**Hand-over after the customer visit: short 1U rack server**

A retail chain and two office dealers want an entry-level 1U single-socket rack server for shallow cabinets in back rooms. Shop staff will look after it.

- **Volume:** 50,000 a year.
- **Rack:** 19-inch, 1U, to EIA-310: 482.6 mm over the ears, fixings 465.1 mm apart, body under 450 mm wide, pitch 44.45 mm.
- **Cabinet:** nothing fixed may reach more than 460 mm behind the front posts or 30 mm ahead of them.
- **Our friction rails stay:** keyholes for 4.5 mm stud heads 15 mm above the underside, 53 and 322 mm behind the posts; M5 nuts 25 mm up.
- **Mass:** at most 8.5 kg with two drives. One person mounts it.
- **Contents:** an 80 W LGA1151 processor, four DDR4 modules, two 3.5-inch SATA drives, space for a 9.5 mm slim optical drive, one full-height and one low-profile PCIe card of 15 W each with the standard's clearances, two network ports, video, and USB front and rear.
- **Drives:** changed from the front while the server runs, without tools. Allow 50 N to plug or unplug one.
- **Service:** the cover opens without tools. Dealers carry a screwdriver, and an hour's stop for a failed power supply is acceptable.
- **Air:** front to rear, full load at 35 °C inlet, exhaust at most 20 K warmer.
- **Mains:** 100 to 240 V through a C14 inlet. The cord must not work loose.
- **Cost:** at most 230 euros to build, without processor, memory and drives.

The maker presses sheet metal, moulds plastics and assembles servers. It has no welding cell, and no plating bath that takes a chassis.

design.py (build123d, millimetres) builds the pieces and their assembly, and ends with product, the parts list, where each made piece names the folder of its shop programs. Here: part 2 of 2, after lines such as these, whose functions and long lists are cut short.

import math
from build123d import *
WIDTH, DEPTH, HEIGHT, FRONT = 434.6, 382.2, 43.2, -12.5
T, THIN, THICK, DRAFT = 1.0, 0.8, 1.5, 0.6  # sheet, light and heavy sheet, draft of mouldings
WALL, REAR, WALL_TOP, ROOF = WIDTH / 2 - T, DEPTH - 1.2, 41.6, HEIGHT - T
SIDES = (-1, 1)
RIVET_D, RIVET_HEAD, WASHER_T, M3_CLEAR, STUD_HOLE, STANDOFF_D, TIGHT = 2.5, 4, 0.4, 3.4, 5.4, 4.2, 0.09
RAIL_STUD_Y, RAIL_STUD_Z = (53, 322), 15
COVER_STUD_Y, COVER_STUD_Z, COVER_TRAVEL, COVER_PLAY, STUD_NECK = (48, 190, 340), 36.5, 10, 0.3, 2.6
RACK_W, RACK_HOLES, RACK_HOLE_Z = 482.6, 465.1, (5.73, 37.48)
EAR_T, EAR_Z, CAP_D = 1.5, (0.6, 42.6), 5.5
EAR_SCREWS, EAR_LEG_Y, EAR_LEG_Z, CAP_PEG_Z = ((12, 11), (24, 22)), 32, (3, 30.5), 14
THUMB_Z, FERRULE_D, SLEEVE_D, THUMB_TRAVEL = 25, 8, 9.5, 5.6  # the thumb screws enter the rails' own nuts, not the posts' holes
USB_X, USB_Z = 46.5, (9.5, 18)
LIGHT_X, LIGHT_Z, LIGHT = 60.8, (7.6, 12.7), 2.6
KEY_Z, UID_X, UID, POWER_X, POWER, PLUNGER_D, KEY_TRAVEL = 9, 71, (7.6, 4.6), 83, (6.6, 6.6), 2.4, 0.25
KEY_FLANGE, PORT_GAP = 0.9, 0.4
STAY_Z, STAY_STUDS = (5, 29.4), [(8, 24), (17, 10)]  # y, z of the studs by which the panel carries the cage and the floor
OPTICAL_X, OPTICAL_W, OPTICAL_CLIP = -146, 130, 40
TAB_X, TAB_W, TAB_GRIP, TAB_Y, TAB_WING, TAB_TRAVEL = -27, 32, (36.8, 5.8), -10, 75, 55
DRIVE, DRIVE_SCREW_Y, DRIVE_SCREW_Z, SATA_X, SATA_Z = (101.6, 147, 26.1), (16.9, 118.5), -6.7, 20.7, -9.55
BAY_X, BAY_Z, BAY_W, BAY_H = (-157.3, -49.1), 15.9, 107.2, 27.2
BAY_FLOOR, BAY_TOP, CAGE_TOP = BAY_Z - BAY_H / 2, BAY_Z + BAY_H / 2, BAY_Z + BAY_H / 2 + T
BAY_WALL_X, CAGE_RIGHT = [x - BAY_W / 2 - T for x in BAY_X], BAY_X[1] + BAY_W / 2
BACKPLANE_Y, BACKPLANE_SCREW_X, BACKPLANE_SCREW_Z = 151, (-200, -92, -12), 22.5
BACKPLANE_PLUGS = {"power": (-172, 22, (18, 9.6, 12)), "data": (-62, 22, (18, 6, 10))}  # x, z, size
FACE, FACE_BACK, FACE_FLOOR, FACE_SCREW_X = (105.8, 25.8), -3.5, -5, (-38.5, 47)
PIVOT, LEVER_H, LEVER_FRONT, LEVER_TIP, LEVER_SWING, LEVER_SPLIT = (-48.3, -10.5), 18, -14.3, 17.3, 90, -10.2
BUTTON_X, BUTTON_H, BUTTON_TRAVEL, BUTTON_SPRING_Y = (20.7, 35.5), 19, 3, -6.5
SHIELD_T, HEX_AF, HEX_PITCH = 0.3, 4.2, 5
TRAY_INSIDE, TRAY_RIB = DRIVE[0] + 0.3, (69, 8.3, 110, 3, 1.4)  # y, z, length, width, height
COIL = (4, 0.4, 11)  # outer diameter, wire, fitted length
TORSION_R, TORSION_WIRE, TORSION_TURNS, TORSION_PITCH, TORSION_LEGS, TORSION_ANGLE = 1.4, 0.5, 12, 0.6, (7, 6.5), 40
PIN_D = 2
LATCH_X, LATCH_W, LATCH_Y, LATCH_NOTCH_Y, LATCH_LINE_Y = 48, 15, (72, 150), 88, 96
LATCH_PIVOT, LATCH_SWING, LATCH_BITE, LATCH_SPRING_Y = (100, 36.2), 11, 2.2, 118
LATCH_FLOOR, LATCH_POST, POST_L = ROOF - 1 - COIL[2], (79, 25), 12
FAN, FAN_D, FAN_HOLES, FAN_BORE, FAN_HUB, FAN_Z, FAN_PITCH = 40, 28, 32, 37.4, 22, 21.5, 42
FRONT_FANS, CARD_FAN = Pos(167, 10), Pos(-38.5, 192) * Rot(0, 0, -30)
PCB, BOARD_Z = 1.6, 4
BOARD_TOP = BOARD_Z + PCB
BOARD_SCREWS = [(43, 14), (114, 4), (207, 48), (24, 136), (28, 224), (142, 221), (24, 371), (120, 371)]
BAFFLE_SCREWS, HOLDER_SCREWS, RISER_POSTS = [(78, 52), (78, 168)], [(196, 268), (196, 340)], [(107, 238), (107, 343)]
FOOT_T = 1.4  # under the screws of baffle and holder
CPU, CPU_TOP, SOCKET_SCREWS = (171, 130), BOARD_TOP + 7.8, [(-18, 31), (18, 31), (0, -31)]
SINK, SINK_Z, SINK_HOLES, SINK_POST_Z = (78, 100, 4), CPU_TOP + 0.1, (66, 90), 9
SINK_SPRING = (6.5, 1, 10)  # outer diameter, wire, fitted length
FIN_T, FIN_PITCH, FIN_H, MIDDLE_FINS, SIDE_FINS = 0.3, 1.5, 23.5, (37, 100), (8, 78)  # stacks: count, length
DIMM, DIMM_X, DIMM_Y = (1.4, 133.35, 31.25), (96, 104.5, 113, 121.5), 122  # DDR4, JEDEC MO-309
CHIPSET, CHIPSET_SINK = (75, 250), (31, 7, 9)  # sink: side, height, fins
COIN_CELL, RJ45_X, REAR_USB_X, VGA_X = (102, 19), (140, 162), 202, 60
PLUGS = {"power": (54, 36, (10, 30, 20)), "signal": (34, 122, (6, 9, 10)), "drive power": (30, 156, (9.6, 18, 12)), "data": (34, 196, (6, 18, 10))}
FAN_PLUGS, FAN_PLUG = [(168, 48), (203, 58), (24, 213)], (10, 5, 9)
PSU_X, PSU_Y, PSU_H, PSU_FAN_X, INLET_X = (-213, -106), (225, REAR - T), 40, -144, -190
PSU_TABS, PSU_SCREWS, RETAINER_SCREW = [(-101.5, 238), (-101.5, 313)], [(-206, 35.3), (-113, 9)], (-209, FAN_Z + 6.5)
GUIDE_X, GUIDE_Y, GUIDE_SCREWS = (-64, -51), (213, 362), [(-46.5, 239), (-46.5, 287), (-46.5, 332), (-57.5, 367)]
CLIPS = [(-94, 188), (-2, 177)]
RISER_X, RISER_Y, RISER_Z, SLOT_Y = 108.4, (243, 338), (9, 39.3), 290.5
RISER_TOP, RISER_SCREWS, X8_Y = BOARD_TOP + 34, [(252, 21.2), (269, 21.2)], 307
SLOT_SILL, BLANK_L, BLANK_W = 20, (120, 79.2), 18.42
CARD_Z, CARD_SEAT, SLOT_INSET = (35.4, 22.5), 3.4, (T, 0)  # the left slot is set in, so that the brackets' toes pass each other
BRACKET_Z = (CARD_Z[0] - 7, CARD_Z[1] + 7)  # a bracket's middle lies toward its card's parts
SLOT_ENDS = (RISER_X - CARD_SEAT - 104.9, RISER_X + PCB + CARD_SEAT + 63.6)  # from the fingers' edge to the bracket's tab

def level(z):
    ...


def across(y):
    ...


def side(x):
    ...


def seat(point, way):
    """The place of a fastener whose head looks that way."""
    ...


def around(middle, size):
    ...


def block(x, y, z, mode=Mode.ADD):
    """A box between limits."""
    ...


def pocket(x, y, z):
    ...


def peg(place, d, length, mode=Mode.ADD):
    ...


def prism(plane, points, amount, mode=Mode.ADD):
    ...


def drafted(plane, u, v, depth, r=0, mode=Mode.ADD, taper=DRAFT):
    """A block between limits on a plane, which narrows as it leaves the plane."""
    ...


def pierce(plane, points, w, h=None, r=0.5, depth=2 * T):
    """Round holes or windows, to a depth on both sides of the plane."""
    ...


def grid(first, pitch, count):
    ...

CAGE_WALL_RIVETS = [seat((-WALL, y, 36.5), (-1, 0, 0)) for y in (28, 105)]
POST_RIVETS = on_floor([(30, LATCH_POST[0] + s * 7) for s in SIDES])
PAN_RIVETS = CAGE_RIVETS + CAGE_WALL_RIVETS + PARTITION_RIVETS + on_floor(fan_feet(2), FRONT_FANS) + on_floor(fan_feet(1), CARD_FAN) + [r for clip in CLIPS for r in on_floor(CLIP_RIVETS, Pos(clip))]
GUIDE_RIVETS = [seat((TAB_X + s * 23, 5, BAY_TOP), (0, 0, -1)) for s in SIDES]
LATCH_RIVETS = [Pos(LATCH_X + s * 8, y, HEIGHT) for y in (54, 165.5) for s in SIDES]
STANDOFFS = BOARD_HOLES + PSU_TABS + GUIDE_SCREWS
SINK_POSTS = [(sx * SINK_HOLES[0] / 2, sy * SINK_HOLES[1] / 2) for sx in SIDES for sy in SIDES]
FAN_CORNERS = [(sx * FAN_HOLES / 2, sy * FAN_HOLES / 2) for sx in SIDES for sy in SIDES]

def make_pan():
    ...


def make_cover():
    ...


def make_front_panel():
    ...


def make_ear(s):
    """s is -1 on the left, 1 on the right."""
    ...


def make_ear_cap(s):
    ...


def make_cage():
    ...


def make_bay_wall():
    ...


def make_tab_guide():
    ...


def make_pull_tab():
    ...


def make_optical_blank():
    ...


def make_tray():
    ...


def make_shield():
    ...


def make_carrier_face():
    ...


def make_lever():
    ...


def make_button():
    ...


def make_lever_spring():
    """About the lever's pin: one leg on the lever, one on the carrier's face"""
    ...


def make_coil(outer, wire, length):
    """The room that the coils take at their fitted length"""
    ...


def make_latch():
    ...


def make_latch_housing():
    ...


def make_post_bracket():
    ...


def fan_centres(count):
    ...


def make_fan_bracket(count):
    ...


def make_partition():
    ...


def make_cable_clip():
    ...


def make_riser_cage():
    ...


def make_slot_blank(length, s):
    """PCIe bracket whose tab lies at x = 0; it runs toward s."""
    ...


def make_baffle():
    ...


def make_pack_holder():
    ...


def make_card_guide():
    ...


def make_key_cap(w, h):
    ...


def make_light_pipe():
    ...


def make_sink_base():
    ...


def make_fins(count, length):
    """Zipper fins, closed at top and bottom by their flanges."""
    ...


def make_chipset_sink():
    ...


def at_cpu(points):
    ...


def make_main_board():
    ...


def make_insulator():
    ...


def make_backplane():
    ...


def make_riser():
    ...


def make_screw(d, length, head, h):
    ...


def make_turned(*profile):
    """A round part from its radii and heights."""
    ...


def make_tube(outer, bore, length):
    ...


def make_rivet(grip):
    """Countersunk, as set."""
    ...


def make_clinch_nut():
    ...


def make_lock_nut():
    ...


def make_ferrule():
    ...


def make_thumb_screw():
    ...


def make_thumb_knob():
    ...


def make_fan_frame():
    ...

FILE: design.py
def make_fan_rotor():
    with BuildPart() as rotor:
        peg(Pos(0, 0, 1), FAN_HUB, FAN_D - 6.1)
        fillet(rotor.edges().sort_by(Axis.Z)[0], 2)
        with Locations((0, 0, 11)), PolarLocations(13.6, 5):
            Box(9, 17, 0.9, rotation=(50, 0, 0))
        peg(Pos(), FAN_BORE - 1, FAN_D, Mode.INTERSECT)
    return rotor.part


def make_drive():
    w, length, h = DRIVE
    with BuildPart() as drive:
        block(around(0, w), (0, length), around(0, h))
        pocket(around(SATA_X, 43), (length - 5, length), (-h / 2, SATA_Z + 3.2))
        block(around(SATA_X, 33.4), (length - 5, length - 0.3), around(SATA_Z, 1.2))
        for s in SIDES:
            pierce(side(s * w / 2), [(y, DRIVE_SCREW_Z) for y in DRIVE_SCREW_Y], 3.5, depth=5.5)
    return drive.part


def make_drive_socket():
    """SATA receptacle with a funnel, standing on z = 0."""
    h = BACKPLANE_Y - DRIVE[1] + 4.5
    with BuildPart() as socket:
        block(around(0, 41), around(0, 5), (0, h))
        chamfer(socket.edges().group_by(Axis.Z)[-1], 0.6)
        pocket(around(0, 34.6), around(0, 2), (h - 4.2, h))
        drafted(level(h), around(0, 36.2), around(0, 3.6), -0.8, 0, Mode.SUBTRACT, 45)
    return socket.part


def make_box(w, length, h):
    with BuildPart() as box:
        block(around(0, w), around(0, length), (0, h))
    return box.part


def make_processor():
    with BuildPart() as processor:
        block(around(0, 37.5), around(0, 37.5), (0, 1.1))
        block(around(0, 30), around(0, 30), (1.1, 4.4))
    return processor.part


def make_load_plate():
    """Frame, hinged plate and lever as one piece"""
    with BuildPart() as plate:
        block(around(0, 48), around(0, 72), (0, 6))
        pocket(around(0, 50), around(0, 44), (0, 4.5))
        pocket(around(0, 31), around(0, 31), (0, 6))
        for s in SIDES:
            pocket(around(0, 50), (s * 26, s * 40), (2, 6))
        pierce(level(0), SOCKET_SCREWS, M3_CLEAR)
    return plate.part


def make_backplate():
    with BuildPart() as plate:
        block(around(0, SINK[0]), around(0, SINK[1]), (-2.5, 0))
        pocket(around(0, 30), around(0, 30), (-2.5, 0))
        for post in SINK_POSTS:
            peg(Pos(post), 5, SINK_POST_Z - BOARD_Z)
        pierce(level(0), SINK_POSTS + SOCKET_SCREWS, 3, depth=6)
    return plate.part


def make_sink_screw():
    length = SINK_Z + SINK[2] + SINK_SPRING[2] - SINK_POST_Z
    with BuildPart() as screw:
        add(make_screw(3, length + 4, 7.5, 3))
        peg(Pos(0, 0, -length), 4, length)
    return screw.part


def make_dimm():
    t, length, h = DIMM
    with BuildPart() as dimm:
        block(around(0, t), around(0, length), (0, h))
        pocket(around(0, t), around(5.6, 1.5), (0, 4))
        with Locations((0, 0, 17)), GridLocations(1, 13.8, 1, 9):
            Box(t + 2.2, 9, 11)
    return dimm.part


def make_edge_slot(w, length, h, card, floor):
    """A socket for a card edge of that thickness and length."""
    with BuildPart() as slot:
        block(around(0, w), around(0, length), (0, h))
        pocket(around(0, card[0]), around(0, card[1]), (floor, h))
    return slot.part


def make_dimm_slot():
    with BuildPart() as slot:
        add(make_edge_slot(6.3, 140, 6, (DIMM[0] - 0.06, DIMM[1] + 0.3), 2.4))
        for s in SIDES:  # towers and ejector latches
            prism(side(-3), [(s * y, z) for y, z in ((70, 0), (74, 0), (74, 16), (77, 20), (77, 22), (66, 22), (66, 6), (70, 6))], 6)
        pocket(around(0, DIMM[0] + 0.2), around(0, DIMM[1] + 0.3), (6, 22))
    return slot.part


def make_usb():
    """Two type A ports, mouths at y = 0."""
    with BuildPart() as usb:
        block(around(0, 14.5), (0, 17.5), (0, 15.8))
        for z in USB_Z:
            pocket(around(0, 12.5), (0, 9), around(z - BOARD_TOP, 5.1))
            block(around(0, 11.1), (0.5, 9), around(z - BOARD_TOP + 1, 1.8))
    return usb.part


def make_rj45():
    """8P8C jack to IEC 60603-7, mouth at y = 0."""
    with BuildPart() as jack:
        block(around(0, 16), (0, 21), (0, 13.4))
        pocket(around(0, 11.9), (0, 9), (2.2, 9))
        pocket(around(0, 6.3), (0, 11), (2.2, 10.5))
        pocket(around(0, 4.06), (0, 11), (9, 12.2))
        pocket(around(0, 6.3), (2.4, 11), (9, 12.2))
    return jack.part


def make_vga():
    """DE-15 socket with two jack posts, flange at y = 0."""
    with BuildPart() as vga:
        block(around(0, 31), (0, 12), (0, 12.5))
        prism(across(0), [(-8.2, 10.2), (-7, 2.4), (7, 2.4), (8.2, 10.2)], 6)
        with BuildSketch(across(0)):
            with Locations(*[(s * 12.5, 6.3) for s in SIDES]):
                RegularPolygon(2.4, 6, major_radius=False)
                Circle(1.4, mode=Mode.SUBTRACT)
        extrude(amount=5.8)
        pierce(across(-6), grid((-4.6, 4.3), (2.29, 1.98), (5, 3)), 1, depth=5)
    return vga.part


def make_cell_holder():
    with BuildPart() as holder:
        add(make_turned((11.5, 0), (11.5, 4)))
        peg(Pos(0, 0, 1.5), 20.4, 3, Mode.SUBTRACT)
        for s in SIDES:
            pocket((s * 9, s * 12), (-3, 3), (1, 4))
            prism(across(2), [(s * x, z) for x, z in ((11, 0.5), (11, 5.6), (10.3, 5.6), (9.6, 4.7), (10.3, 4.7), (10.3, 0.5))], 4)
    return holder.part


def make_switch():
    with BuildPart() as switch:
        block(around(0, 7), (0, 6), (0, 7))
        pierce(across(0), [(0, KEY_Z - BOARD_TOP)], PLUNGER_D + 0.05, depth=3 + KEY_TRAVEL)
    return switch.part


def make_supply():
    with BuildPart() as supply:
        block(PSU_X, PSU_Y, (T, T + PSU_H))
        for x, y in PSU_TABS:
            block((PSU_X[1], x + 4), around(y, 14), (BOARD_Z, BOARD_Z + T))
        pierce(level(BOARD_Z), PSU_TABS, M3_CLEAR)
        pierce(across(PSU_Y[1]), PSU_SCREWS + [RETAINER_SCREW], 3, depth=6)
        pocket(around(PSU_FAN_X, FAN), (PSU_Y[1] - FAN_D, PSU_Y[1]), (T + 1, T + PSU_H))
        pocket(around(INLET_X, 30), (PSU_Y[1] - 20, PSU_Y[1]), around(FAN_Z, 22))
        pierce(across(PSU_Y[0]), grid((-205, 9), (6, 6), (10, 5)), 4, 4)
    return supply.part


def make_supply_fan():
    with BuildPart() as fan:
        block(around(0, FAN), (-FAN_D, 0), (T + 1, T + PSU_H))
        for s in SIDES:
            pocket((s * 8, s * 18), (4 - FAN_D, -4), (PSU_H - 2, T + PSU_H))
        pierce(across(0), [(0, FAN_Z)], 35, depth=3)
        peg(seat((0, -3, FAN_Z), (0, 1, 0)), FAN_HUB, 2.5)
    return fan.part


def make_inlet():
    """IEC 60320 C14, mouth at y = 0."""
    half = [(12.125, -8.15), (12.125, 3.5), (7.5, 8.15)]
    with BuildPart() as inlet:
        block(around(0, 30), (-20, 0), around(0, 22))
        prism(across(0), half + [(-x, z) for x, z in half[::-1]], 18, Mode.SUBTRACT)
        for x, z, length in ((-7, -2, 12), (7, -2, 12), (0, 2, 15)):
            block(around(x, 2), (-18, length - 18), around(z, 4))
    return inlet.part


def make_cord_retainer():
    with BuildPart() as retainer:
        with BuildSketch():
            with BuildLine():
                FilletPolyline((0, 0), (0, 29), (24, 29), (24, 20), radius=8)
            trace(line_width=1.2)
        extrude(amount=2, both=True)
        peg(seat((19, 10, 0), (0, 1, 0)), 14, 11)
        peg(seat((19, 10, 0), (0, 1, 0)), 10, 11, Mode.SUBTRACT)
        block(around(0, 7), (0, 1.5), (-2, RETAINER_SCREW[1] - FAN_Z + 4))
        pierce(across(0), [(0, RETAINER_SCREW[1] - FAN_Z)], M3_CLEAR)
    return retainer.part


def make_riser_post():
    with BuildPart() as post:
        with BuildSketch():
            RegularPolygon(2.5, 6, major_radius=False)
        extrude(amount=RISER_TOP - BOARD_TOP)
        peg(Pos(0, 0, -5), 3, 5)
        pierce(level(RISER_TOP - BOARD_TOP), [(0, 0)], 3, depth=7)
    return post.part


def make_wing_screw():
    with BuildPart() as screw:
        add(make_screw(3, 5, 12, 1.2))
        block(around(0, 8), (-12, 0), (0, 1))
    return screw.part


def on_board(x, y, z=0, turn=0):
    return Pos(x, y, BOARD_TOP + z) * Rot(0, 0, turn)


if __name__ == "__main__":
    UP, FORE, BACK = (0, 0, 1), (0, -1, 0), (0, 1, 0)
    bays = [Pos(x, 0, BAY_Z) for x in BAY_X]
    fans = [place * Pos(x, 0, FAN_Z) * Rot(-90, 0, 0) for place, n in ((FRONT_FANS, 2), (CARD_FAN, 1)) for x in fan_centres(n)]
    thumbs = [seat((s * RACK_HOLES / 2, 0, THUMB_Z), FORE) for s in SIDES]
    backplane, riser, keys = across(BACKPLANE_Y + PCB).location, side(RISER_X).location, (UID_X, POWER_X)
    fins_z, side_fins_x = SINK_Z + SINK[2], ((MIDDLE_FINS[0] + SIDE_FINS[0] - 1) * FIN_PITCH + FIN_T) / 2 - 0.3
    brackets = [Pos(x, -inset, z) for x, inset, z in zip(SLOT_ENDS, SLOT_INSET, BRACKET_Z)]

    spring_x, torsion_z = BUTTON_X[0] + 1.5, -TORSION_TURNS * TORSION_PITCH / 2

    rivet, long_rivet, clinch_nut, lock_nut, washer = make_rivet(2 * T), make_rivet(T + THICK), make_clinch_nut(), make_lock_nut(), make_tube(6, 3.2, WASHER_T)
    stud = make_turned(((STUD_HOLE + TIGHT) / 2, 0), ((STUD_HOLE + TIGHT) / 2, T), (STUD_NECK / 2, T), (STUD_NECK / 2, 2.6), (2.25, 2.6), (2.25, 3.5), (1.7, 3.9))
    fan_pin = make_turned((3, -2.5), (3, -T), (1.75, -T), (1.75, 3.5), (2.4, 3.5), (1, 7))
    screw4, screw5, screw6 = (make_screw(3, length, 5.6, 2.4) for length in (4, 5, 6))
    standoff, riser_standoff = make_tube(STANDOFF_D, 3, BOARD_Z), make_tube(STANDOFF_D, 3, 6)
    tray, shield, face, lever, button, drive = make_tray(), make_shield(), make_carrier_face(), make_lever(), make_button(), make_drive()
    coil, torsion, carrier_pin = make_coil(*COIL), make_lever_spring(), make_turned((PIN_D / 2 + 0.005, 0), (PIN_D / 2 + 0.005, 24))
    drive_screw, face_screw = make_screw(3.5, 4.5, 6.5, 1), make_screw(2.2, 6.5, 4.2, 1.8)
    fan_frame, fan_rotor, bay_wall, clip, usb, rj45 = make_fan_frame(), make_fan_rotor(), make_bay_wall(), make_cable_clip(), make_usb(), make_rj45()
    dimm, dimm_slot = make_dimm(), make_dimm_slot()
    x16 = make_edge_slot(7.5, 89, 11, (PCB, 84.6), RISER_Z[0] - BOARD_TOP - 0.5)
    side_fins, sink_screw, sink_spring = make_fins(*SIDE_FINS), make_sink_screw(), make_coil(*SINK_SPRING)
    ferrule, thumb_screw, thumb_knob = make_ferrule(), make_thumb_screw(), make_thumb_knob()
    switch, plunger, drive_socket, post, wing_screw = make_switch(), make_turned((PLUNGER_D / 2, 0), (PLUNGER_D / 2, 8.3)), make_drive_socket(), make_riser_post(), make_wing_screw()
    power_plug, data_plug, fan_plug = make_box(*PLUGS["drive power"][2]), make_box(*PLUGS["data"][2]), make_box(*FAN_PLUG)

    assembly = Compound(children=[
        Pos() * make_pan(),  # Pan-1
        *[Pos(p) * standoff for p in STANDOFFS],  # Standoff
        *[seat((s * (WALL - T), y, RAIL_STUD_Z), (s, 0, 0)) * stud for s in SIDES for y in RAIL_STUD_Y],  # Rail stud
        *[seat((s * (WALL - T), y, z), (-s, 0, 0)) * clinch_nut for s in SIDES for y, z in EAR_SCREWS],  # Ear nut
        *[place * rivet for place in PAN_RIVETS],  # Pan rivet
        *[place * long_rivet for place in POST_RIVETS],  # Post rivet
        *[Pos(x, 0, 0) * bay_wall for x in BAY_WALL_X],  # Bay wall
        Pos() * make_cage(),  # Drive cage-1
        *[seat((x, BACKPLANE_Y - T, BACKPLANE_SCREW_Z), FORE) * clinch_nut for x in BACKPLANE_SCREW_X],  # Backplane nut
        *[seat((CAGE_RIGHT, y, z), (1, 0, 0)) * make_turned((1.5, 0), (1.5, 8)) for y, z in STAY_STUDS],  # Stay stud
        *[seat((CAGE_RIGHT + 2 * T, y, z), (1, 0, 0)) * lock_nut for y, z in STAY_STUDS],  # Stay nut
        Pos() * make_tab_guide(),  # Tab guide-1
        *[place * rivet for place in GUIDE_RIVETS],  # Guide rivet
        Pos(TAB_X, 0, CAGE_TOP) * make_pull_tab(),  # Pull tab-1
        Pos(OPTICAL_X, 0, CAGE_TOP + 0.1) * make_optical_blank(),  # Optical blank-1
        backplane * make_backplane(),  # Backplane-1
        *[backplane * Pos(x + SATA_X, BAY_Z + SATA_Z, PCB) * drive_socket for x in BAY_X],  # Drive socket
        *[seat((x, BACKPLANE_Y + PCB, BACKPLANE_SCREW_Z), BACK) * screw5 for x in BACKPLANE_SCREW_X],  # Backplane screw
        Pos() * make_partition(),  # Partition-1
        Pos() * make_post_bracket(),  # Post bracket-1
        Pos(LATCH_X, *LATCH_POST) * make_tube(STANDOFF_D, 3, POST_L),  # Latch post-1
        *[Pos(p) * clip for p in CLIPS],  # Cable clip
        FRONT_FANS * make_fan_bracket(2),  # Front fan bracket-1
        CARD_FAN * make_fan_bracket(1),  # Card fan bracket-1
        *[place * fan_frame for place in fans],  # Fan frame
        *[place * fan_rotor for place in fans],  # Fan rotor
        *[place * Pos(p) * fan_pin for place in fans for p in FAN_CORNERS],  # Fan mount
        Pos(0, 0, T) * make_insulator(),  # Insulator-1
        Pos(0, 0, BOARD_Z) * make_main_board(),  # Main board-1
        *[on_board(*p) * screw5 for p in BOARD_SCREWS],  # Board screw
        Pos(*CPU, BOARD_Z) * make_backplate(),  # Socket backplate-1
        on_board(*CPU) * make_box(42, 42, 3.4),  # Processor socket-1
        on_board(*CPU, 3.4) * make_processor(),  # Processor-1
        on_board(*CPU) * make_load_plate(),  # Load plate-1
        *[on_board(*p, 2) * screw6 for p in at_cpu(SOCKET_SCREWS)],  # Socket screw
        Pos(*CPU, CPU_TOP) * make_box(30, 30, SINK_Z - CPU_TOP),  # Thermal pad-1
        Pos(*CPU, SINK_Z) * make_sink_base(),  # Heat sink base-1
        Pos(*CPU, fins_z) * make_fins(*MIDDLE_FINS),  # Middle fin stack-1
        *[Pos(CPU[0] + s * side_fins_x, CPU[1], fins_z) * side_fins for s in SIDES],  # Side fin stack
        *[Pos(*p, fins_z) * sink_spring for p in at_cpu(SINK_POSTS)],  # Sink spring
        *[Pos(*p, fins_z + SINK_SPRING[2]) * sink_screw for p in at_cpu(SINK_POSTS)],  # Sink screw
        on_board(*CHIPSET) * make_box(24, 24, 2),  # Chipset-1
        on_board(*CHIPSET, 2) * make_chipset_sink(),  # Chipset heat sink-1
        *[on_board(x, DIMM_Y) * dimm_slot for x in DIMM_X],  # Memory slot
        *[on_board(x, DIMM_Y, 2.4) * dimm for x in DIMM_X],  # DIMM
        on_board(*COIN_CELL) * make_cell_holder(),  # Cell holder-1
        on_board(*COIN_CELL, 1.5) * make_turned((10, 0), (10, 3.2)),  # Coin cell-1
        on_board(USB_X, FRONT + T + PORT_GAP) * usb,  # USB socket-1
        on_board(REAR_USB_X, REAR - T - PORT_GAP, 0, 180) * usb,  # USB socket-2
        *[on_board(x, REAR - T - PORT_GAP, 0, 180) * rj45 for x in RJ45_X],  # Network jack
        on_board(VGA_X, REAR - T - PORT_GAP, 0, 180) * make_vga(),  # Video socket-1
        *[on_board(x, -6) * switch for x in keys],  # Switch
        *[seat((x, -3, KEY_Z), FORE) * plunger for x in keys],  # Switch plunger
        Pos(UID_X, -8.3, KEY_Z) * make_key_cap(*UID),  # Identify button-1
        Pos(POWER_X, -8.3, KEY_Z) * make_key_cap(*POWER),  # Power button-1
        on_board(LIGHT_X, -3.5) * make_box(4.6, 7, 9.6),  # Status LED-1
        Pos(LIGHT_X, FRONT + T, 0) * make_light_pipe(),  # Light pipe-1
        on_board(*PLUGS["power"][:2]) * make_box(*PLUGS["power"][2]),  # Power connector-1
        on_board(*PLUGS["signal"][:2]) * make_box(*PLUGS["signal"][2]),  # Signal connector-1
        on_board(*PLUGS["drive power"][:2]) * power_plug,  # Drive power connector-1
        backplane * Pos(BACKPLANE_PLUGS["power"][:2]) * Rot(180, 0, 90) * power_plug,  # Drive power connector-2
        on_board(*PLUGS["data"][:2]) * data_plug,  # Data connector-1
        backplane * Pos(BACKPLANE_PLUGS["data"][:2]) * Rot(180, 0, 90) * data_plug,  # Data connector-2
        *[on_board(*p) * fan_plug for p in FAN_PLUGS],  # Fan connector
        Pos() * make_baffle(),  # Air baffle-1
        Pos() * make_pack_holder(),  # Pack holder-1
        Pos() * make_card_guide(),  # Card guide-1
        *[on_board(*p, FOOT_T) * screw6 for p in BAFFLE_SCREWS + HOLDER_SCREWS],  # Baffle screw
        *[Pos(*p, BOARD_Z + 1.8) * screw5 for p in GUIDE_SCREWS],  # Guide screw
        Pos() * make_supply(),  # Power supply-1
        Pos(PSU_FAN_X, PSU_Y[1]) * make_supply_fan(),  # Supply fan-1
        Pos(INLET_X, PSU_Y[1], FAN_Z) * make_inlet(),  # Mains inlet-1
        *[Pos(*p, BOARD_Z + T) * screw4 for p in PSU_TABS],  # Supply foot screw
        *[seat((x, REAR, z), BACK) * washer for x, z in PSU_SCREWS],  # Supply washer
        *[seat((x, REAR + WASHER_T, z), BACK) * screw5 for x, z in PSU_SCREWS],  # Supply screw
        Pos(RETAINER_SCREW[0], REAR, FAN_Z) * make_cord_retainer(),  # Cord retainer-1
        seat((RETAINER_SCREW[0], REAR + 1.5, RETAINER_SCREW[1]), BACK) * screw6,  # Retainer screw-1
        on_board(RISER_X + PCB / 2, SLOT_Y) * x16,  # PCIe x16 slot-1
        riser * Pos(SLOT_Y - SLOT_INSET[0], CARD_Z[0]) * Rot(180, 0, 90) * x16,  # PCIe x16 slot-2
        riser * Pos(X8_Y, CARD_Z[1], PCB) * Rot(0, 0, 90) * make_edge_slot(7.5, 56, 11, (PCB, 51.6), CARD_SEAT),  # PCIe x8 slot-1
        riser * make_riser(),  # Riser board-1
        Pos() * make_riser_cage(),  # Riser cage-1
        *[riser * Pos(*p, PCB) * riser_standoff for p in RISER_SCREWS],  # Riser standoff
        *[riser * Pos(p) * Rot(180, 0, 0) * screw5 for p in RISER_SCREWS],  # Riser screw
        *[on_board(*p) * post for p in RISER_POSTS],  # Riser post
        *[Pos(*p, RISER_TOP + T) * wing_screw for p in RISER_POSTS],  # Riser wing screw
        brackets[0] * make_slot_blank(BLANK_L[0], 1),  # Long slot blank-1
        brackets[1] * make_slot_blank(BLANK_L[1], -1),  # Short slot blank-1
        *[place * seat((-s * T, REAR + 8, 0), (-s, 0, 0)) * clinch_nut for place, s in zip(brackets, SIDES)],  # Blank nut
        *[place * seat((s * THIN, REAR + 8, 0), (s, 0, 0)) * screw4 for place, s in zip(brackets, SIDES)],  # Blank screw
        Pos() * make_front_panel(),  # Front panel-1
        Pos() * make_ear(-1),  # Left ear-1
        Pos() * make_ear(1),  # Right ear-1
        Pos() * make_ear_cap(-1),  # Left ear cap-1
        Pos() * make_ear_cap(1),  # Right ear cap-1
        *[seat((s * (WIDTH / 2 + EAR_T), y, z), (s, 0, 0)) * washer for s in SIDES for y, z in EAR_SCREWS],  # Ear washer
        *[seat((s * (WIDTH / 2 + EAR_T + WASHER_T), y, z), (s, 0, 0)) * screw6 for s in SIDES for y, z in EAR_SCREWS],  # Ear screw
        *[place * ferrule for place in thumbs],  # Thumb screw ferrule
        *[place * thumb_screw for place in thumbs],  # Thumb screw
        *[place * thumb_knob for place in thumbs],  # Thumb screw knob
        *[bay * tray for bay in bays],  # Carrier tray
        *[bay * shield for bay in bays],  # Carrier shield
        *[bay * face for bay in bays],  # Carrier face
        *[bay * lever for bay in bays],  # Carrier lever
        *[bay * button for bay in bays],  # Release button
        *[bay * Pos(*PIVOT, -12) * carrier_pin for bay in bays],  # Lever pin
        *[bay * Pos(*PIVOT, torsion_z) * torsion for bay in bays],  # Lever spring
        *[bay * seat((spring_x, BUTTON_SPRING_Y, 0), (1, 0, 0)) * coil for bay in bays],  # Button spring
        *[bay * seat((x, FACE_BACK + T + SHIELD_T, 0), BACK) * face_screw for bay in bays for x in FACE_SCREW_X],  # Face screw
        *[bay * drive for bay in bays],  # Hard drive
        *[bay * seat((s * (TRAY_INSIDE / 2 + T), y, DRIVE_SCREW_Z), (s, 0, 0)) * drive_screw for bay in bays for s in SIDES for y in DRIVE_SCREW_Y],  # Drive screw
        Pos() * make_cover(),  # Cover-1
        *[seat((s * (WALL + COVER_PLAY + T), y, COVER_STUD_Z), (-s, 0, 0)) * stud for s in SIDES for y in COVER_STUD_Y],  # Cover stud
        Pos() * make_latch_housing(),  # Latch housing-1
        *[place * long_rivet for place in LATCH_RIVETS],  # Latch rivet
        Pos(LATCH_X, 0, 0) * make_latch(),  # Cover latch-1
        seat((LATCH_X - 10, *LATCH_PIVOT), (1, 0, 0)) * make_turned(((PIN_D + TIGHT) / 2, 0), ((PIN_D + TIGHT) / 2, 20)),  # Latch pin-1
        Pos(LATCH_X, LATCH_SPRING_Y, LATCH_FLOOR) * coil,  # Latch spring-1
    ])

    def copies(name, count, first=1):
        return [f"{name}-{k}" for k in range(first, first + count)]

    def made(name, material, finish):
        return {"folder": name.lower().replace(" ", "_"), "material": material, "finish": finish}

    def unit(name, material, finish, grams, **more):
        return {"bought": name, "material": material, "finish": finish, "grams": grams, **more}

    def thread(male, start, end, d=3, pitch=0.5):
        return {"male": male, "d": d, "pitch": pitch, "from": start, "to": end}

    def put(names, way=UP, travel=45, **more):
        return {"put": names.split(", ") if isinstance(names, str) else names, "from": way, "travel": travel, **more}

    def plug_top(x, y, size):
        return ["frame", [x, y, BOARD_TOP + size[2]], UP]

    def cable(d, finish, *points):
        return {"d": d, "finish": finish, "through": [p if p[0] == "frame" else ["frame", p[:3], p[3]] for p in points]}

    STEEL, PLASTIC, BLACK = "galvanised steel DX51D", "PC-ABS V0", "#202022 plastic"
    DOWN, LEFT, RIGHT = (0, 0, -1), (-1, 0, 0), (1, 0, 0)
    FAN_UNIT, THUMB_UNIT = "fan 40 x 28 12 V 7 W 24 CFM 480 Pa", "captive panel screw M5 with knurled cap"
    PSU_UNIT, SWITCH_UNIT = "power supply 100-240 V to 12 V 290 W and 12 V standby, fused, with fan and C14 inlet", "lit tactile switch 7 x 7, right angle, 1.6 N"
    RIVET_UNIT = unit("countersunk rivet 2.5 x 3.5", "mild steel", "zinc steel", 0.2, set=True)
    LONG_RIVET_UNIT = unit("countersunk rivet 2.5 x 4", "mild steel", "zinc steel", 0.2, set=True)
    WASHER_UNIT = unit("toothed washer DIN 6797 A 3.2", "spring steel", "zinc steel", 0.05)
    STUD_UNIT = unit("self-clinching keyhole stud 4.5 x 4", "mild steel", "zinc steel", 0.4)
    ON_BOARD = ["Processor socket-1", "Chipset-1", "Cell holder-1", "Video socket-1", "Status LED-1", "Power connector-1", "Signal connector-1", "Drive power connector-1", "Data connector-1", "PCIe x16 slot-1",
                *copies("Memory slot", 4), *copies("USB socket", 2), *copies("Network jack", 2), *copies("Switch", 2), *copies("Fan connector", 3)]
    ON_BACKPLANE, FIN_STACKS = [*copies("Drive socket", 2), "Drive power connector-2", "Data connector-2"], ["Middle fin stack-1", *copies("Side fin stack", 2)]
    BAYS = list(enumerate(BAY_X, 1))

    def carrier_steps(k):
        return [{"group": f"carrier {k}", "steps": [
            put(f"Carrier face-{k}"), put(f"Release button-{k}", BACK, 15), put(f"Button spring-{k}", BACK, 15), put(f"Carrier tray-{k}", BACK, 15), put(f"Carrier shield-{k}", BACK, 150),
            put(copies("Face screw", 2, 2 * k - 1), BACK, 10), put(f"Lever spring-{k}", FORE, 15), put(f"Carrier lever-{k}", FORE, 15, aside={f"Release button-{k}": [BUTTON_TRAVEL, 0, 0]}), put(f"Lever pin-{k}", UP, 28),
            put(f"Hard drive-{k}", UP, 30), put(copies("Drive screw", 2, 4 * k - 3), LEFT, 8), put(copies("Drive screw", 2, 4 * k - 1), RIGHT, 8)]}, put(f"@carrier {k}", FORE, 165)]

    product = {
        "name": "1U single-socket rack server",
        "yearly": 50000,
        "pieces": {
            **{name: made(name, STEEL, "zinc steel") for name in ("Pan", "Cover", "Drive cage", "Bay wall", "Tab guide", "Partition", "Post bracket", "Cable clip", "Front fan bracket", "Card fan bracket",
                                                                  "Riser cage", "Long slot blank", "Short slot blank", "Latch housing", "Carrier tray")},
            **{name: made(name, "steel DC01", "#2a2a2c paint") for name in ("Front panel", "Left ear", "Right ear")},
            **{name: made(name, PLASTIC, BLACK) for name in ("Left ear cap", "Right ear cap", "Optical blank", "Cover latch", "Air baffle", "Pack holder")},
            **{name: made(name, "PBT-GF30 V0", BLACK) for name in ("Carrier face", "Carrier lever")},
            "Pull tab": made("Pull tab", PLASTIC, BLACK) | {"flexible": True},
            "Release button": made("Release button", PLASTIC, "#9c2338 plastic"),

            "Card guide": made("Card guide", PLASTIC, "#1b3f7a plastic"),
            "Identify button": made("Identify button", "PC", "#19b4d2 plastic"),
            "Power button": made("Power button", "PC", "#1c3a24 plastic"),
            "Light pipe": made("Light pipe", "PC", "#22d83c plastic"),
            "Insulator": made("Insulator", "PC V0", "clear"),
            "Carrier shield": made("Carrier shield", "phosphor bronze", "nickel") | {"flexible": True},
            **{name: made(name, "spring steel", "steel") for name in ("Lever spring", "Button spring", "Sink spring")},
            "Latch spring": made("Button spring", "spring steel", "steel"),
            "Heat sink base": made("Heat sink base", "aluminium 6063-T6", "nickel"),
            **{name: made(name, "aluminium 1050-H14", "nickel") for name in ("Middle fin stack", "Side fin stack")},
            "Chipset heat sink": made("Chipset heat sink", "aluminium 6063-T6", "black anodised aluminium"),
            **{name: made(name, "FR4", "green") for name in ("Main board", "Backplane", "Riser board")},
            "Standoff": {"bought": "STANDOFF M3x4"}, "Riser standoff": {"bought": "STANDOFF M3x6"}, "Latch post": {"bought": "STANDOFF M3x12"},
            **{name: {"bought": "CLINCH M3"} for name in ("Ear nut", "Backplane nut", "Blank nut")},
            "Stay stud": {"bought": "STUD M3x8"}, "Stay nut": {"bought": "ISO10511 M3"}, "Ear washer": WASHER_UNIT, "Supply washer": WASHER_UNIT,
            **{name: {"bought": "ISO7045 M3x5"} for name in ("Backplane screw", "Board screw", "Guide screw", "Supply screw", "Riser screw")},
            **{name: {"bought": "ISO7045 M3x6"} for name in ("Socket screw", "Baffle screw", "Ear screw", "Retainer screw")},
            **{name: {"bought": "ISO7045 M3x4"} for name in ("Supply foot screw", "Blank screw")}, "Face screw": {"bought": "TAPPING 2.2x6.5"},
            "Lever pin": unit("knurled pin 2 x 24", "stainless steel", "stainless steel", 0.6), "Latch pin": unit("knurled pin 2 x 20", "stainless steel", "stainless steel", 0.4),
            "Pan rivet": RIVET_UNIT, "Guide rivet": RIVET_UNIT, "Latch rivet": LONG_RIVET_UNIT, "Post rivet": LONG_RIVET_UNIT, "Rail stud": STUD_UNIT, "Cover stud": STUD_UNIT,
            "Drive screw": unit("wafer head screw 6-32 x 4.5 with locking patch", "steel", "zinc steel", 0.5, threads=[thread(True, (0, 0, 0), (0, 0, -4.5), 3.5, 0.794)]),
            "Sink screw": unit("shoulder screw 4 x 18.5, M3", "steel", "nickel", 3, threads=[thread(True, (0, 0, -18.5), (0, 0, -22.5))]),
            "Riser post": unit("male-female hexagon standoff M3 x 34 + 5", "brass", "nickel", 5, threads=[thread(True, (0, 0, 0), (0, 0, -5)), thread(False, (0, 0, 34), (0, 0, 27))]),
            "Riser wing screw": unit("thumb screw M3 x 5 with folding wing", "steel", "#4f9be0 plastic", 1.5, threads=[thread(True, (0, 0, 0), (0, 0, -5))]),
            "Thumb screw ferrule": unit(THUMB_UNIT, "steel", "blackened steel", 4),
            "Thumb screw": unit(THUMB_UNIT, "steel", "nickel", 4),
            "Thumb screw knob": unit(THUMB_UNIT, "PC-ABS", BLACK, 1),
            "Fan frame": unit(FAN_UNIT, "pbt, glass-filled", BLACK, 28),
            "Fan rotor": unit(FAN_UNIT, "pbt, glass-filled", "dark grey plastic", 18),
            "Fan mount": unit("silicone fan mounting pin 3.5", "silicone", "black rubber", 0.2),
            "Hard drive": unit("3.5 inch SATA hard drive 8 W", "aluminium", "dark grey paint", 620,
                               threads=[thread(False, (s * DRIVE[0] / 2, y, DRIVE_SCREW_Z), (s * (DRIVE[0] / 2 - 5), y, DRIVE_SCREW_Z), 3.5, 0.794) for s in SIDES for y in DRIVE_SCREW_Y]),
            "Drive socket": unit("SATA 22-pin backplane receptacle, vertical", "LCP", BLACK, 3),
            "Processor": unit("processor LGA1151 80 W", "copper", "nickel", 30),
            "Processor socket": unit("socket LGA1151", "LCP", BLACK, 10),
            "Load plate": unit("load plate for socket LGA1151", "stainless steel", "stainless steel", 45),
            "Socket backplate": unit("insulated backplate for socket LGA1151", "steel", "zinc steel", 110,
                                     threads=[thread(False, (*p, 5), (*p, -2.5)) for p in SINK_POSTS] + [thread(False, (*p, 0), (*p, -2.5)) for p in SOCKET_SCREWS]),
            "Thermal pad": unit("phase-change thermal pad 30 x 30 x 0.1, 8 W/mK", "silicone", "grey rubber", 0.2),
            "Chipset": unit("chipset BGA 24 x 24, 6 W", "epoxy", BLACK, 3),
            "DIMM": unit("DDR4 ECC UDIMM 16 GB 3 W", "FR4", "#2c4a2a plastic", 18),
            "Memory slot": unit("DDR4 DIMM socket, 288 pins, with latches", "LCP", BLACK, 9),
            "Coin cell": unit("coin cell CR2032 3 V", "stainless steel", "stainless steel", 3),
            "Cell holder": unit("coin cell holder 20 mm", "PA6", BLACK, 1.5),
            "USB socket": unit("USB A socket, stacked, right angle", "brass", "nickel", 5),
            "Network jack": unit("RJ45 jack with magnetics", "brass", "nickel", 6),
            "Video socket": unit("D-sub 15 HD socket, right angle", "PBT", "#2050b0 plastic", 8),
            "Switch": unit(SWITCH_UNIT, "PA6", BLACK, 0.6), "Switch plunger": unit(SWITCH_UNIT, "PC", "clear", 0.1),
            "Status LED": unit("LED indicator, two levels, green, right angle", "PA6", BLACK, 0.5),
            "Power connector": unit("power header 2 x 7, 4.2 pitch, with plug", "PA6 V0", "white plastic", 9),
            "Signal connector": unit("header 4 x 2.0 with plug", "PA6 V0", "white plastic", 1),
            "Drive power connector": unit("power header 2 x 4, 4.2 pitch, with plug", "PA6 V0", BLACK, 4),
            "Data connector": unit("mini-SAS 4i header with plug", "LCP", "nickel", 4),
            "Fan connector": unit("fan header 4 x 2.54 with plug", "PA6 V0", "#2a6fd0 plastic", 1),
            "PCIe x16 slot": unit("PCIe x16 slot, 164 pins", "LCP", BLACK, 9), "PCIe x8 slot": unit("PCIe x8 slot, 98 pins", "LCP", BLACK, 6),
            "Power supply": unit(PSU_UNIT, "steel", "zinc steel", 780, threads=[thread(False, (x, PSU_Y[1], z), (x, PSU_Y[1] - 6, z)) for x, z in PSU_SCREWS + [RETAINER_SCREW]]),
            "Supply fan": unit(PSU_UNIT, "PBT", BLACK, 40), "Mains inlet": unit(PSU_UNIT, "PA6 V0", BLACK, 12),
            "Cord retainer": unit("screw-mount power cord retainer strap", "PA6", BLACK, 3, flexible=True),
        },
        "bodies": {
            "frame": ["Pan-1"],
            "cover": ["Cover-1", "Latch housing-1", "Latch pin-1", "Latch spring-1", *copies("Cover stud", 6), *copies("Latch rivet", 4)],
            "latch": ["Cover latch-1"], "tab": ["Pull tab-1"],
            "identify": ["Identify button-1", "Switch plunger-1"], "power": ["Power button-1", "Switch plunger-2"],
            **{f"rotor {k}": [f"Fan rotor-{k}"] for k in (1, 2, 3)},
            **{f"thumb screw {k}": [f"Thumb screw-{k}", f"Thumb screw knob-{k}"] for k in (1, 2)},
            **{f"carrier {k}": [f"{name}-{k}" for name in ("Carrier tray", "Carrier shield", "Carrier face", "Lever pin", "Lever spring", "Button spring", "Hard drive")]
               + copies("Face screw", 2, 2 * k - 1) + copies("Drive screw", 4, 4 * k - 3) for k, _ in BAYS},
            **{f"lever {k}": [f"Carrier lever-{k}"] for k, _ in BAYS},
            **{f"button {k}": [f"Release button-{k}"] for k, _ in BAYS},
        },
        "joins": [
            # Standoffs, studs, nuts, the latch post and the ferrules are clinched: the sheet flows into an undercut as they are pressed in
            *[[name, "Pan-1", "press"] for name in copies("Standoff", len(STANDOFFS)) + copies("Rail stud", 4) + copies("Ear nut", 4)],
            *[[name, "Drive cage-1", "press"] for name in copies("Backplane nut", 3) + copies("Stay stud", 2)],
            *[[name, "Cover-1", "press"] for name in copies("Cover stud", 6)],
            *[[name, "Riser cage-1", "press"] for name in copies("Riser standoff", 2) + copies("Blank nut", 2)],
            *[[name, "Main board-1", "solder"] for name in ON_BOARD],
            *[[name, "Backplane-1", "solder"] for name in ON_BACKPLANE],
            *[[name, "Riser board-1", "solder"] for name in ("PCIe x16 slot-2", "PCIe x8 slot-1")],
            *[[name, "Heat sink base-1", "solder"] for name in FIN_STACKS],
            *[[f"DIMM-{k}", f"Memory slot-{k}", "press"] for k in (1, 2, 3, 4)],  # gripped by sprung contacts and locked by the two end latches
            *[[f"Lever pin-{k}", f"Carrier face-{k}", "press"] for k, _ in BAYS],
            *[[f"Thumb screw knob-{k}", f"Thumb screw-{k}", "press"] for k in (1, 2)],  # the screw is sold with its cap moulded on
            ["Latch post-1", "Post bracket-1", "press"], ["Latch pin-1", "Latch housing-1", "press"],
            ["Thumb screw ferrule-1", "Left ear-1", "press"], ["Thumb screw ferrule-2", "Right ear-1", "press"],
            ["Optical blank-1", "Drive cage-1", "snap"], ["Coin cell-1", "Cell holder-1", "snap"],
            ["Insulator-1", "Pan-1", "glue"], ["Chipset heat sink-1", "Chipset-1", "glue"],
            ["Thermal pad-1", "Heat sink base-1", "glue"],  # it clings by its own tack, and the sink's springs clamp it
        ],
        "joints": [
            # Studs, tongues and hook hold the cover down; it lifts off only at the end of its slide
            {"name": "cover", "type": "slide", "on": "frame", "moves": "cover", "at": [0, 190, HEIGHT], "axis": BACK, "range": [0, COVER_TRAVEL], "lifts_off": True, "after": {"latch": LATCH_SWING}, "holds_by": ["Cover latch-1", "Latch post-1"]},
            {"name": "latch", "type": "hinge", "on": "cover", "moves": "latch", "at": [LATCH_X, *LATCH_PIVOT], "axis": LEFT, "range": [0, LATCH_SWING]},
            {"name": "tab", "type": "slide", "on": "frame", "moves": "tab", "at": [TAB_X, 0, CAGE_TOP], "axis": FORE, "range": [0, TAB_TRAVEL], "holds_by": ["Pull tab-1", "Tab guide-1"]},
            *[{"name": name, "type": "slide", "on": "frame", "moves": name, "at": [x, FRONT, KEY_Z], "axis": BACK, "range": [0, KEY_TRAVEL]} for name, x in zip(("identify", "power"), keys)],
            *[{"name": f"fan {k}", "type": "hinge", "on": "frame", "moves": f"rotor {k}", "at": place.position, "axis": place.z_axis.direction} for k, place in enumerate(fans, 1)],
            *[{"name": f"thumb screw {k}", "type": "screw", "on": "frame", "moves": f"thumb screw {k}", "at": place.position, "axis": BACK, "pitch": 0.8, "range": [0, THUMB_TRAVEL / 0.8 * 360], "hosted": True} for k, place in enumerate(thumbs, 1)],
            *[joint for k, x in BAYS for joint in (
                {"name": f"carrier {k}", "type": "slide", "on": "frame", "moves": f"carrier {k}", "at": [x, 0, BAY_Z], "axis": FORE, "range": [0, 165], "comes_out": True,
                 "after": {f"button {k}": BUTTON_TRAVEL, f"lever {k}": LEVER_SWING}, "holds_by": [f"Carrier lever-{k}", f"Bay wall-{k}"]},
                {"name": f"lever {k}", "type": "hinge", "on": f"carrier {k}", "moves": f"lever {k}", "at": [x + PIVOT[0], PIVOT[1], BAY_Z], "axis": DOWN, "range": [0, LEVER_SWING],
                 "after": {f"button {k}": BUTTON_TRAVEL}, "holds_by": [f"Release button-{k}", f"Carrier lever-{k}"]},
                {"name": f"button {k}", "type": "slide", "on": f"carrier {k}", "moves": f"button {k}", "at": [x + BUTTON_X[0], FRONT, BAY_Z], "axis": RIGHT, "range": [0, BUTTON_TRAVEL]})],
        ],
        "stops": [
            {"joint": "cover", "at": 0, "between": ["Cover-1", "Front panel-1"]}, {"joint": "cover", "at": COVER_TRAVEL, "between": ["Cover stud-1", "Pan-1"]},
            {"joint": "latch", "at": 0, "between": ["Cover latch-1", "Cover-1"]}, {"joint": "latch", "at": LATCH_SWING, "between": ["Cover latch-1", "Latch housing-1"]},
            *[{"joint": "tab", "at": at, "between": ["Pull tab-1", "Tab guide-1"]} for at in (0, TAB_TRAVEL)],
            *[{"joint": f"carrier {k}", "at": 0, "between": [f"Hard drive-{k}", f"Drive socket-{k}"]} for k, _ in BAYS],
            *[{"joint": f"lever {k}", "at": at, "between": [f"Carrier lever-{k}", f"Carrier face-{k}"]} for k, _ in BAYS for at in (0, LEVER_SWING)],
            *[{"joint": f"button {k}", "at": at, "between": [f"Release button-{k}", f"Carrier face-{k}"]} for k, _ in BAYS for at in (0, BUTTON_TRAVEL)],
        ],
        "bends": [["Pull tab-1", "Tab guide-1"], *[[f"Carrier shield-{k}", other] for k, _ in BAYS for other in ("Drive cage-1", "Front panel-1")]],
        "springs": [
            {"copy": "Latch spring-1", "from": ["cover", [LATCH_X, LATCH_SPRING_Y, LATCH_FLOOR]], "to": ["latch", [LATCH_X, LATCH_SPRING_Y, LATCH_FLOOR + COIL[2]]]},
            *[{"copy": f"Button spring-{k}", "from": [f"button {k}", [x + spring_x, BUTTON_SPRING_Y, BAY_Z]], "to": [f"carrier {k}", [x + spring_x + COIL[2], BUTTON_SPRING_Y, BAY_Z]]} for k, x in BAYS],
            *[{"copy": f"Lever spring-{k}", "from": [f"lever {k}", [x + PIVOT[0] + TORSION_LEGS[0], PIVOT[1] - TORSION_R, BAY_Z + torsion_z]],
               "to": [f"carrier {k}", [x + PIVOT[0] + 4.1, FACE_FLOOR - TORSION_WIRE / 2, BAY_Z - torsion_z]]} for k, x in BAYS],
        ],
        "cables": [
            *[cable(5.5, finish, (-140 + off, PSU_Y[0], 20, FORE), (-94, 179 + off / 2, 16 + off / 2, RIGHT), (-45, 163, 32 + off / 2, RIGHT), (-2, 164 + off / 2, 24 + off / 2, RIGHT), (48, 142 + off / 2, 22 + off / 2, (1, -1, 0)),
                    (72 + off, 85, 22, FORE), (54, 36 + 2 * off, BOARD_TOP + PLUGS["power"][2][2], DOWN)) for off, finish in ((-3, "yellow rubber"), (3, "black rubber"))],
            cable(2.5, "green rubber", (-124, PSU_Y[0], 20, FORE), (-94, 184, 8, RIGHT), (-45, 162, 6, RIGHT), (-2, 162, 7, RIGHT), (20, 138, 20, (1, -1, 0)), (*PLUGS["signal"][:2], BOARD_TOP + PLUGS["signal"][2][2], DOWN)),
            cable(4, "black rubber", plug_top(*PLUGS["drive power"]), (-2, 160, 14, LEFT), (-60, 168, 12, LEFT), (-150, 178, 20, LEFT), (BACKPLANE_PLUGS["power"][0], BACKPLANE_Y + PCB + 12, BACKPLANE_PLUGS["power"][1], FORE)),
            cable(4, "black rubber", plug_top(*PLUGS["data"]), (12, 184, 34, (-1, -1, 0)), (-20, 162, 37, LEFT), (-54, 172, 27, LEFT), (BACKPLANE_PLUGS["data"][0], BACKPLANE_Y + PCB + 10, BACKPLANE_PLUGS["data"][1], FORE)),
            *[cable(1.1, finish, (*(place * Pos(19, -8 + off, FAN_D)).position, place.z_axis.direction), (x + off, y, BOARD_TOP + FAN_PLUG[2], DOWN))
              for place, (x, y) in zip(fans, FAN_PLUGS) for off, finish in ((-1.8, "black rubber"), (-0.6, "red rubber"), (0.6, "yellow rubber"), (1.8, "blue rubber"))],
        ],
        "order": [
            put("Pan-1"), put(copies("Standoff", len(STANDOFFS)), DOWN, 6), put(copies("Rail stud", 2), RIGHT, 6), put(copies("Rail stud", 2, 3), LEFT, 6),
            put(copies("Ear nut", 2), RIGHT, 6), put(copies("Ear nut", 2, 3), LEFT, 6), put(copies("Bay wall", 2)),
            {"group": "backplane", "steps": [put("Backplane-1"), put(ON_BACKPLANE[:2], FORE, 10), put(ON_BACKPLANE[2:], BACK, 10)]},
            {"group": "cage", "steps": [put("Drive cage-1"), put(copies("Backplane nut", 3), FORE, 6), put(copies("Stay stud", 2), LEFT, 10), put("Pull tab-1"), put("Tab guide-1"), put(copies("Guide rivet", 2), DOWN, 6), put("@backplane", BACK, 15), put(copies("Backplane screw", 3), BACK, 8)]},
            put("@cage"), {"group": "post", "steps": [put("Post bracket-1"), put("Latch post-1", DOWN, 14)]}, put("@post"),
            put("Partition-1, Cable clip-1, Cable clip-2, Front fan bracket-1, Card fan bracket-1"),
            put([f"Pan rivet-{k}" for k, r in enumerate(PAN_RIVETS, 1) if r not in CAGE_WALL_RIVETS] + copies("Post rivet", 2), DOWN, 6), put([f"Pan rivet-{k}" for k, r in enumerate(PAN_RIVETS, 1) if r in CAGE_WALL_RIVETS], LEFT, 6),
            put("Insulator-1"),
            {"group": "board", "steps": [
                put("Main board-1"), put(ON_BOARD + copies("Switch plunger", 2)), put("Socket backplate-1", DOWN, 10), put("Processor-1"), put("Load plate-1"), put(copies("Socket screw", 3)),
                put("Chipset heat sink-1, Coin cell-1"), put("Identify button-1, Power button-1", FORE, 8), put(copies("DIMM", 4))]},
            {"put": ["@board"], "path": [[0, 0, 1.4], [0, -6.2, 0], [0, 0, 45]]}, put(copies("Board screw", len(BOARD_SCREWS)) + copies("Riser post", 2)),
            *[step for k, place in enumerate(fans, 1) for step in (put(f"Fan frame-{k}, Fan rotor-{k}"), put(copies("Fan mount", 4, 4 * k - 3), -place.z_axis.direction, 10))],
            {"group": "sink", "steps": [put("Heat sink base-1"), *[put(name) for name in FIN_STACKS], put("Thermal pad-1", DOWN, 5)]},
            put("@sink"), put(copies("Sink spring", 4)), put(copies("Sink screw", 4)),
            put("Air baffle-1, Pack holder-1, Card guide-1"), put(copies("Baffle screw", 4) + copies("Guide screw", 4)),
            put("Power supply-1, Supply fan-1, Mains inlet-1"), put(copies("Supply foot screw", 2)), put(copies("Supply washer", 2) + ["Cord retainer-1"], BACK, 8), put(copies("Supply screw", 2) + ["Retainer screw-1"], BACK, 8),
            {"group": "riser board", "steps": [put("Riser board-1"), put("PCIe x16 slot-2", LEFT, 10), put("PCIe x8 slot-1", RIGHT, 10)]},
            {"group": "riser", "steps": [put("Riser cage-1"), put("Blank nut-1", RIGHT, 6), put("Blank nut-2", LEFT, 6), put(copies("Riser standoff", 2), RIGHT, 8), put("@riser board", DOWN, 40), put(copies("Riser screw", 2), LEFT, 8),
                                         put("Short slot blank-1", DOWN, 25), put("Blank screw-2", RIGHT, 8), put("Long slot blank-1", DOWN, 25), put("Blank screw-1", LEFT, 8)]},
            put("@riser"), put(copies("Riser wing screw", 2)),
            {"group": "panel", "steps": [put("Front panel-1"), put("Light pipe-1", BACK, 6)]}, put("@panel", FORE, 50), put(copies("Stay nut", 2), RIGHT, 8), put("Optical blank-1", FORE, 25),
            *[step for k, name, way in ((1, "Left", LEFT), (2, "Right", RIGHT)) for step in (
                {"group": f"ear {k}", "steps": [put(f"{name} ear-1"), put(f"{name} ear cap-1", FORE, 8), put(f"Thumb screw ferrule-{k}, Thumb screw-{k}, Thumb screw knob-{k}", FORE, 12)]},
                put(f"@ear {k}", way, 10), put(copies("Ear washer", 2, 2 * k - 1), way, 8), put(copies("Ear screw", 2, 2 * k - 1), way, 8))],
            *carrier_steps(1), *carrier_steps(2),  # a carrier goes in with its lever open, which is then shut
            {"group": "latch", "steps": [put("Latch housing-1"), put("Latch spring-1"), put("Cover latch-1"), put("Latch pin-1", RIGHT, 22)]},
            {"group": "cover", "steps": [put("Cover-1"), put(copies("Cover stud", 3), LEFT, 6), put(copies("Cover stud", 3, 4), RIGHT, 6), put("@latch", DOWN, 15), put(copies("Latch rivet", 4), UP, 6)]},
            {"put": ["@cover"], "path": [[0, COVER_TRAVEL, 0], [0, 0, 20]]},  # on the way the latch rides over its post and drops in
        ],
        "show": [
            {"move": {"power": KEY_TRAVEL}, "seconds": 0.3}, {"light": True, "move": {"power": 0, "fan 1": 1080, "fan 2": 1080, "fan 3": 1080}, "seconds": 1, "steady": True},
            {"move": {"button 1": BUTTON_TRAVEL}, "seconds": 0.4}, {"move": {"lever 1": LEVER_SWING}, "seconds": 0.6}, {"move": {"carrier 1": 110, "tab": TAB_TRAVEL}, "seconds": 1.2},
            {"move": {"carrier 1": 0, "tab": 0}, "seconds": 1}, {"move": {"lever 1": 0}, "seconds": 0.5}, {"move": {"button 1": 0, "latch": LATCH_SWING}, "seconds": 0.4}, {"move": {"cover": COVER_TRAVEL}, "seconds": 0.6},
        ],
        "part_of": "19-inch rack with friction rails",
        "spec": {
            "size": [RACK_W, None, HEIGHT], "grams": 7300, "volts": 230, "watts": 290,
            "mates": [["Left ear-1", "rack 19 1U"], ["Carrier tray-1", "drive 3.5 bay"], ["Hard drive-1", "drive 3.5"], ["DIMM-1", "DIMM"], ["Front fan bracket-1", "fan 40 seat"], ["Fan frame-1", "fan 40"],
                      ["Mains inlet-1", "C14"], ["Network jack-1", "RJ45 jack"], ["Long slot blank-1", "PCIe bracket"]],
            "swap": {"pull": FORE, "grip": "Carrier lever-1", "release": "button 1", "tools": False},  # of a drive; the whole server is freed by its thumb screws
            "air": {"in": FORE, "watts": 180, "rise": 15, "inlet": 35},
        },
    }
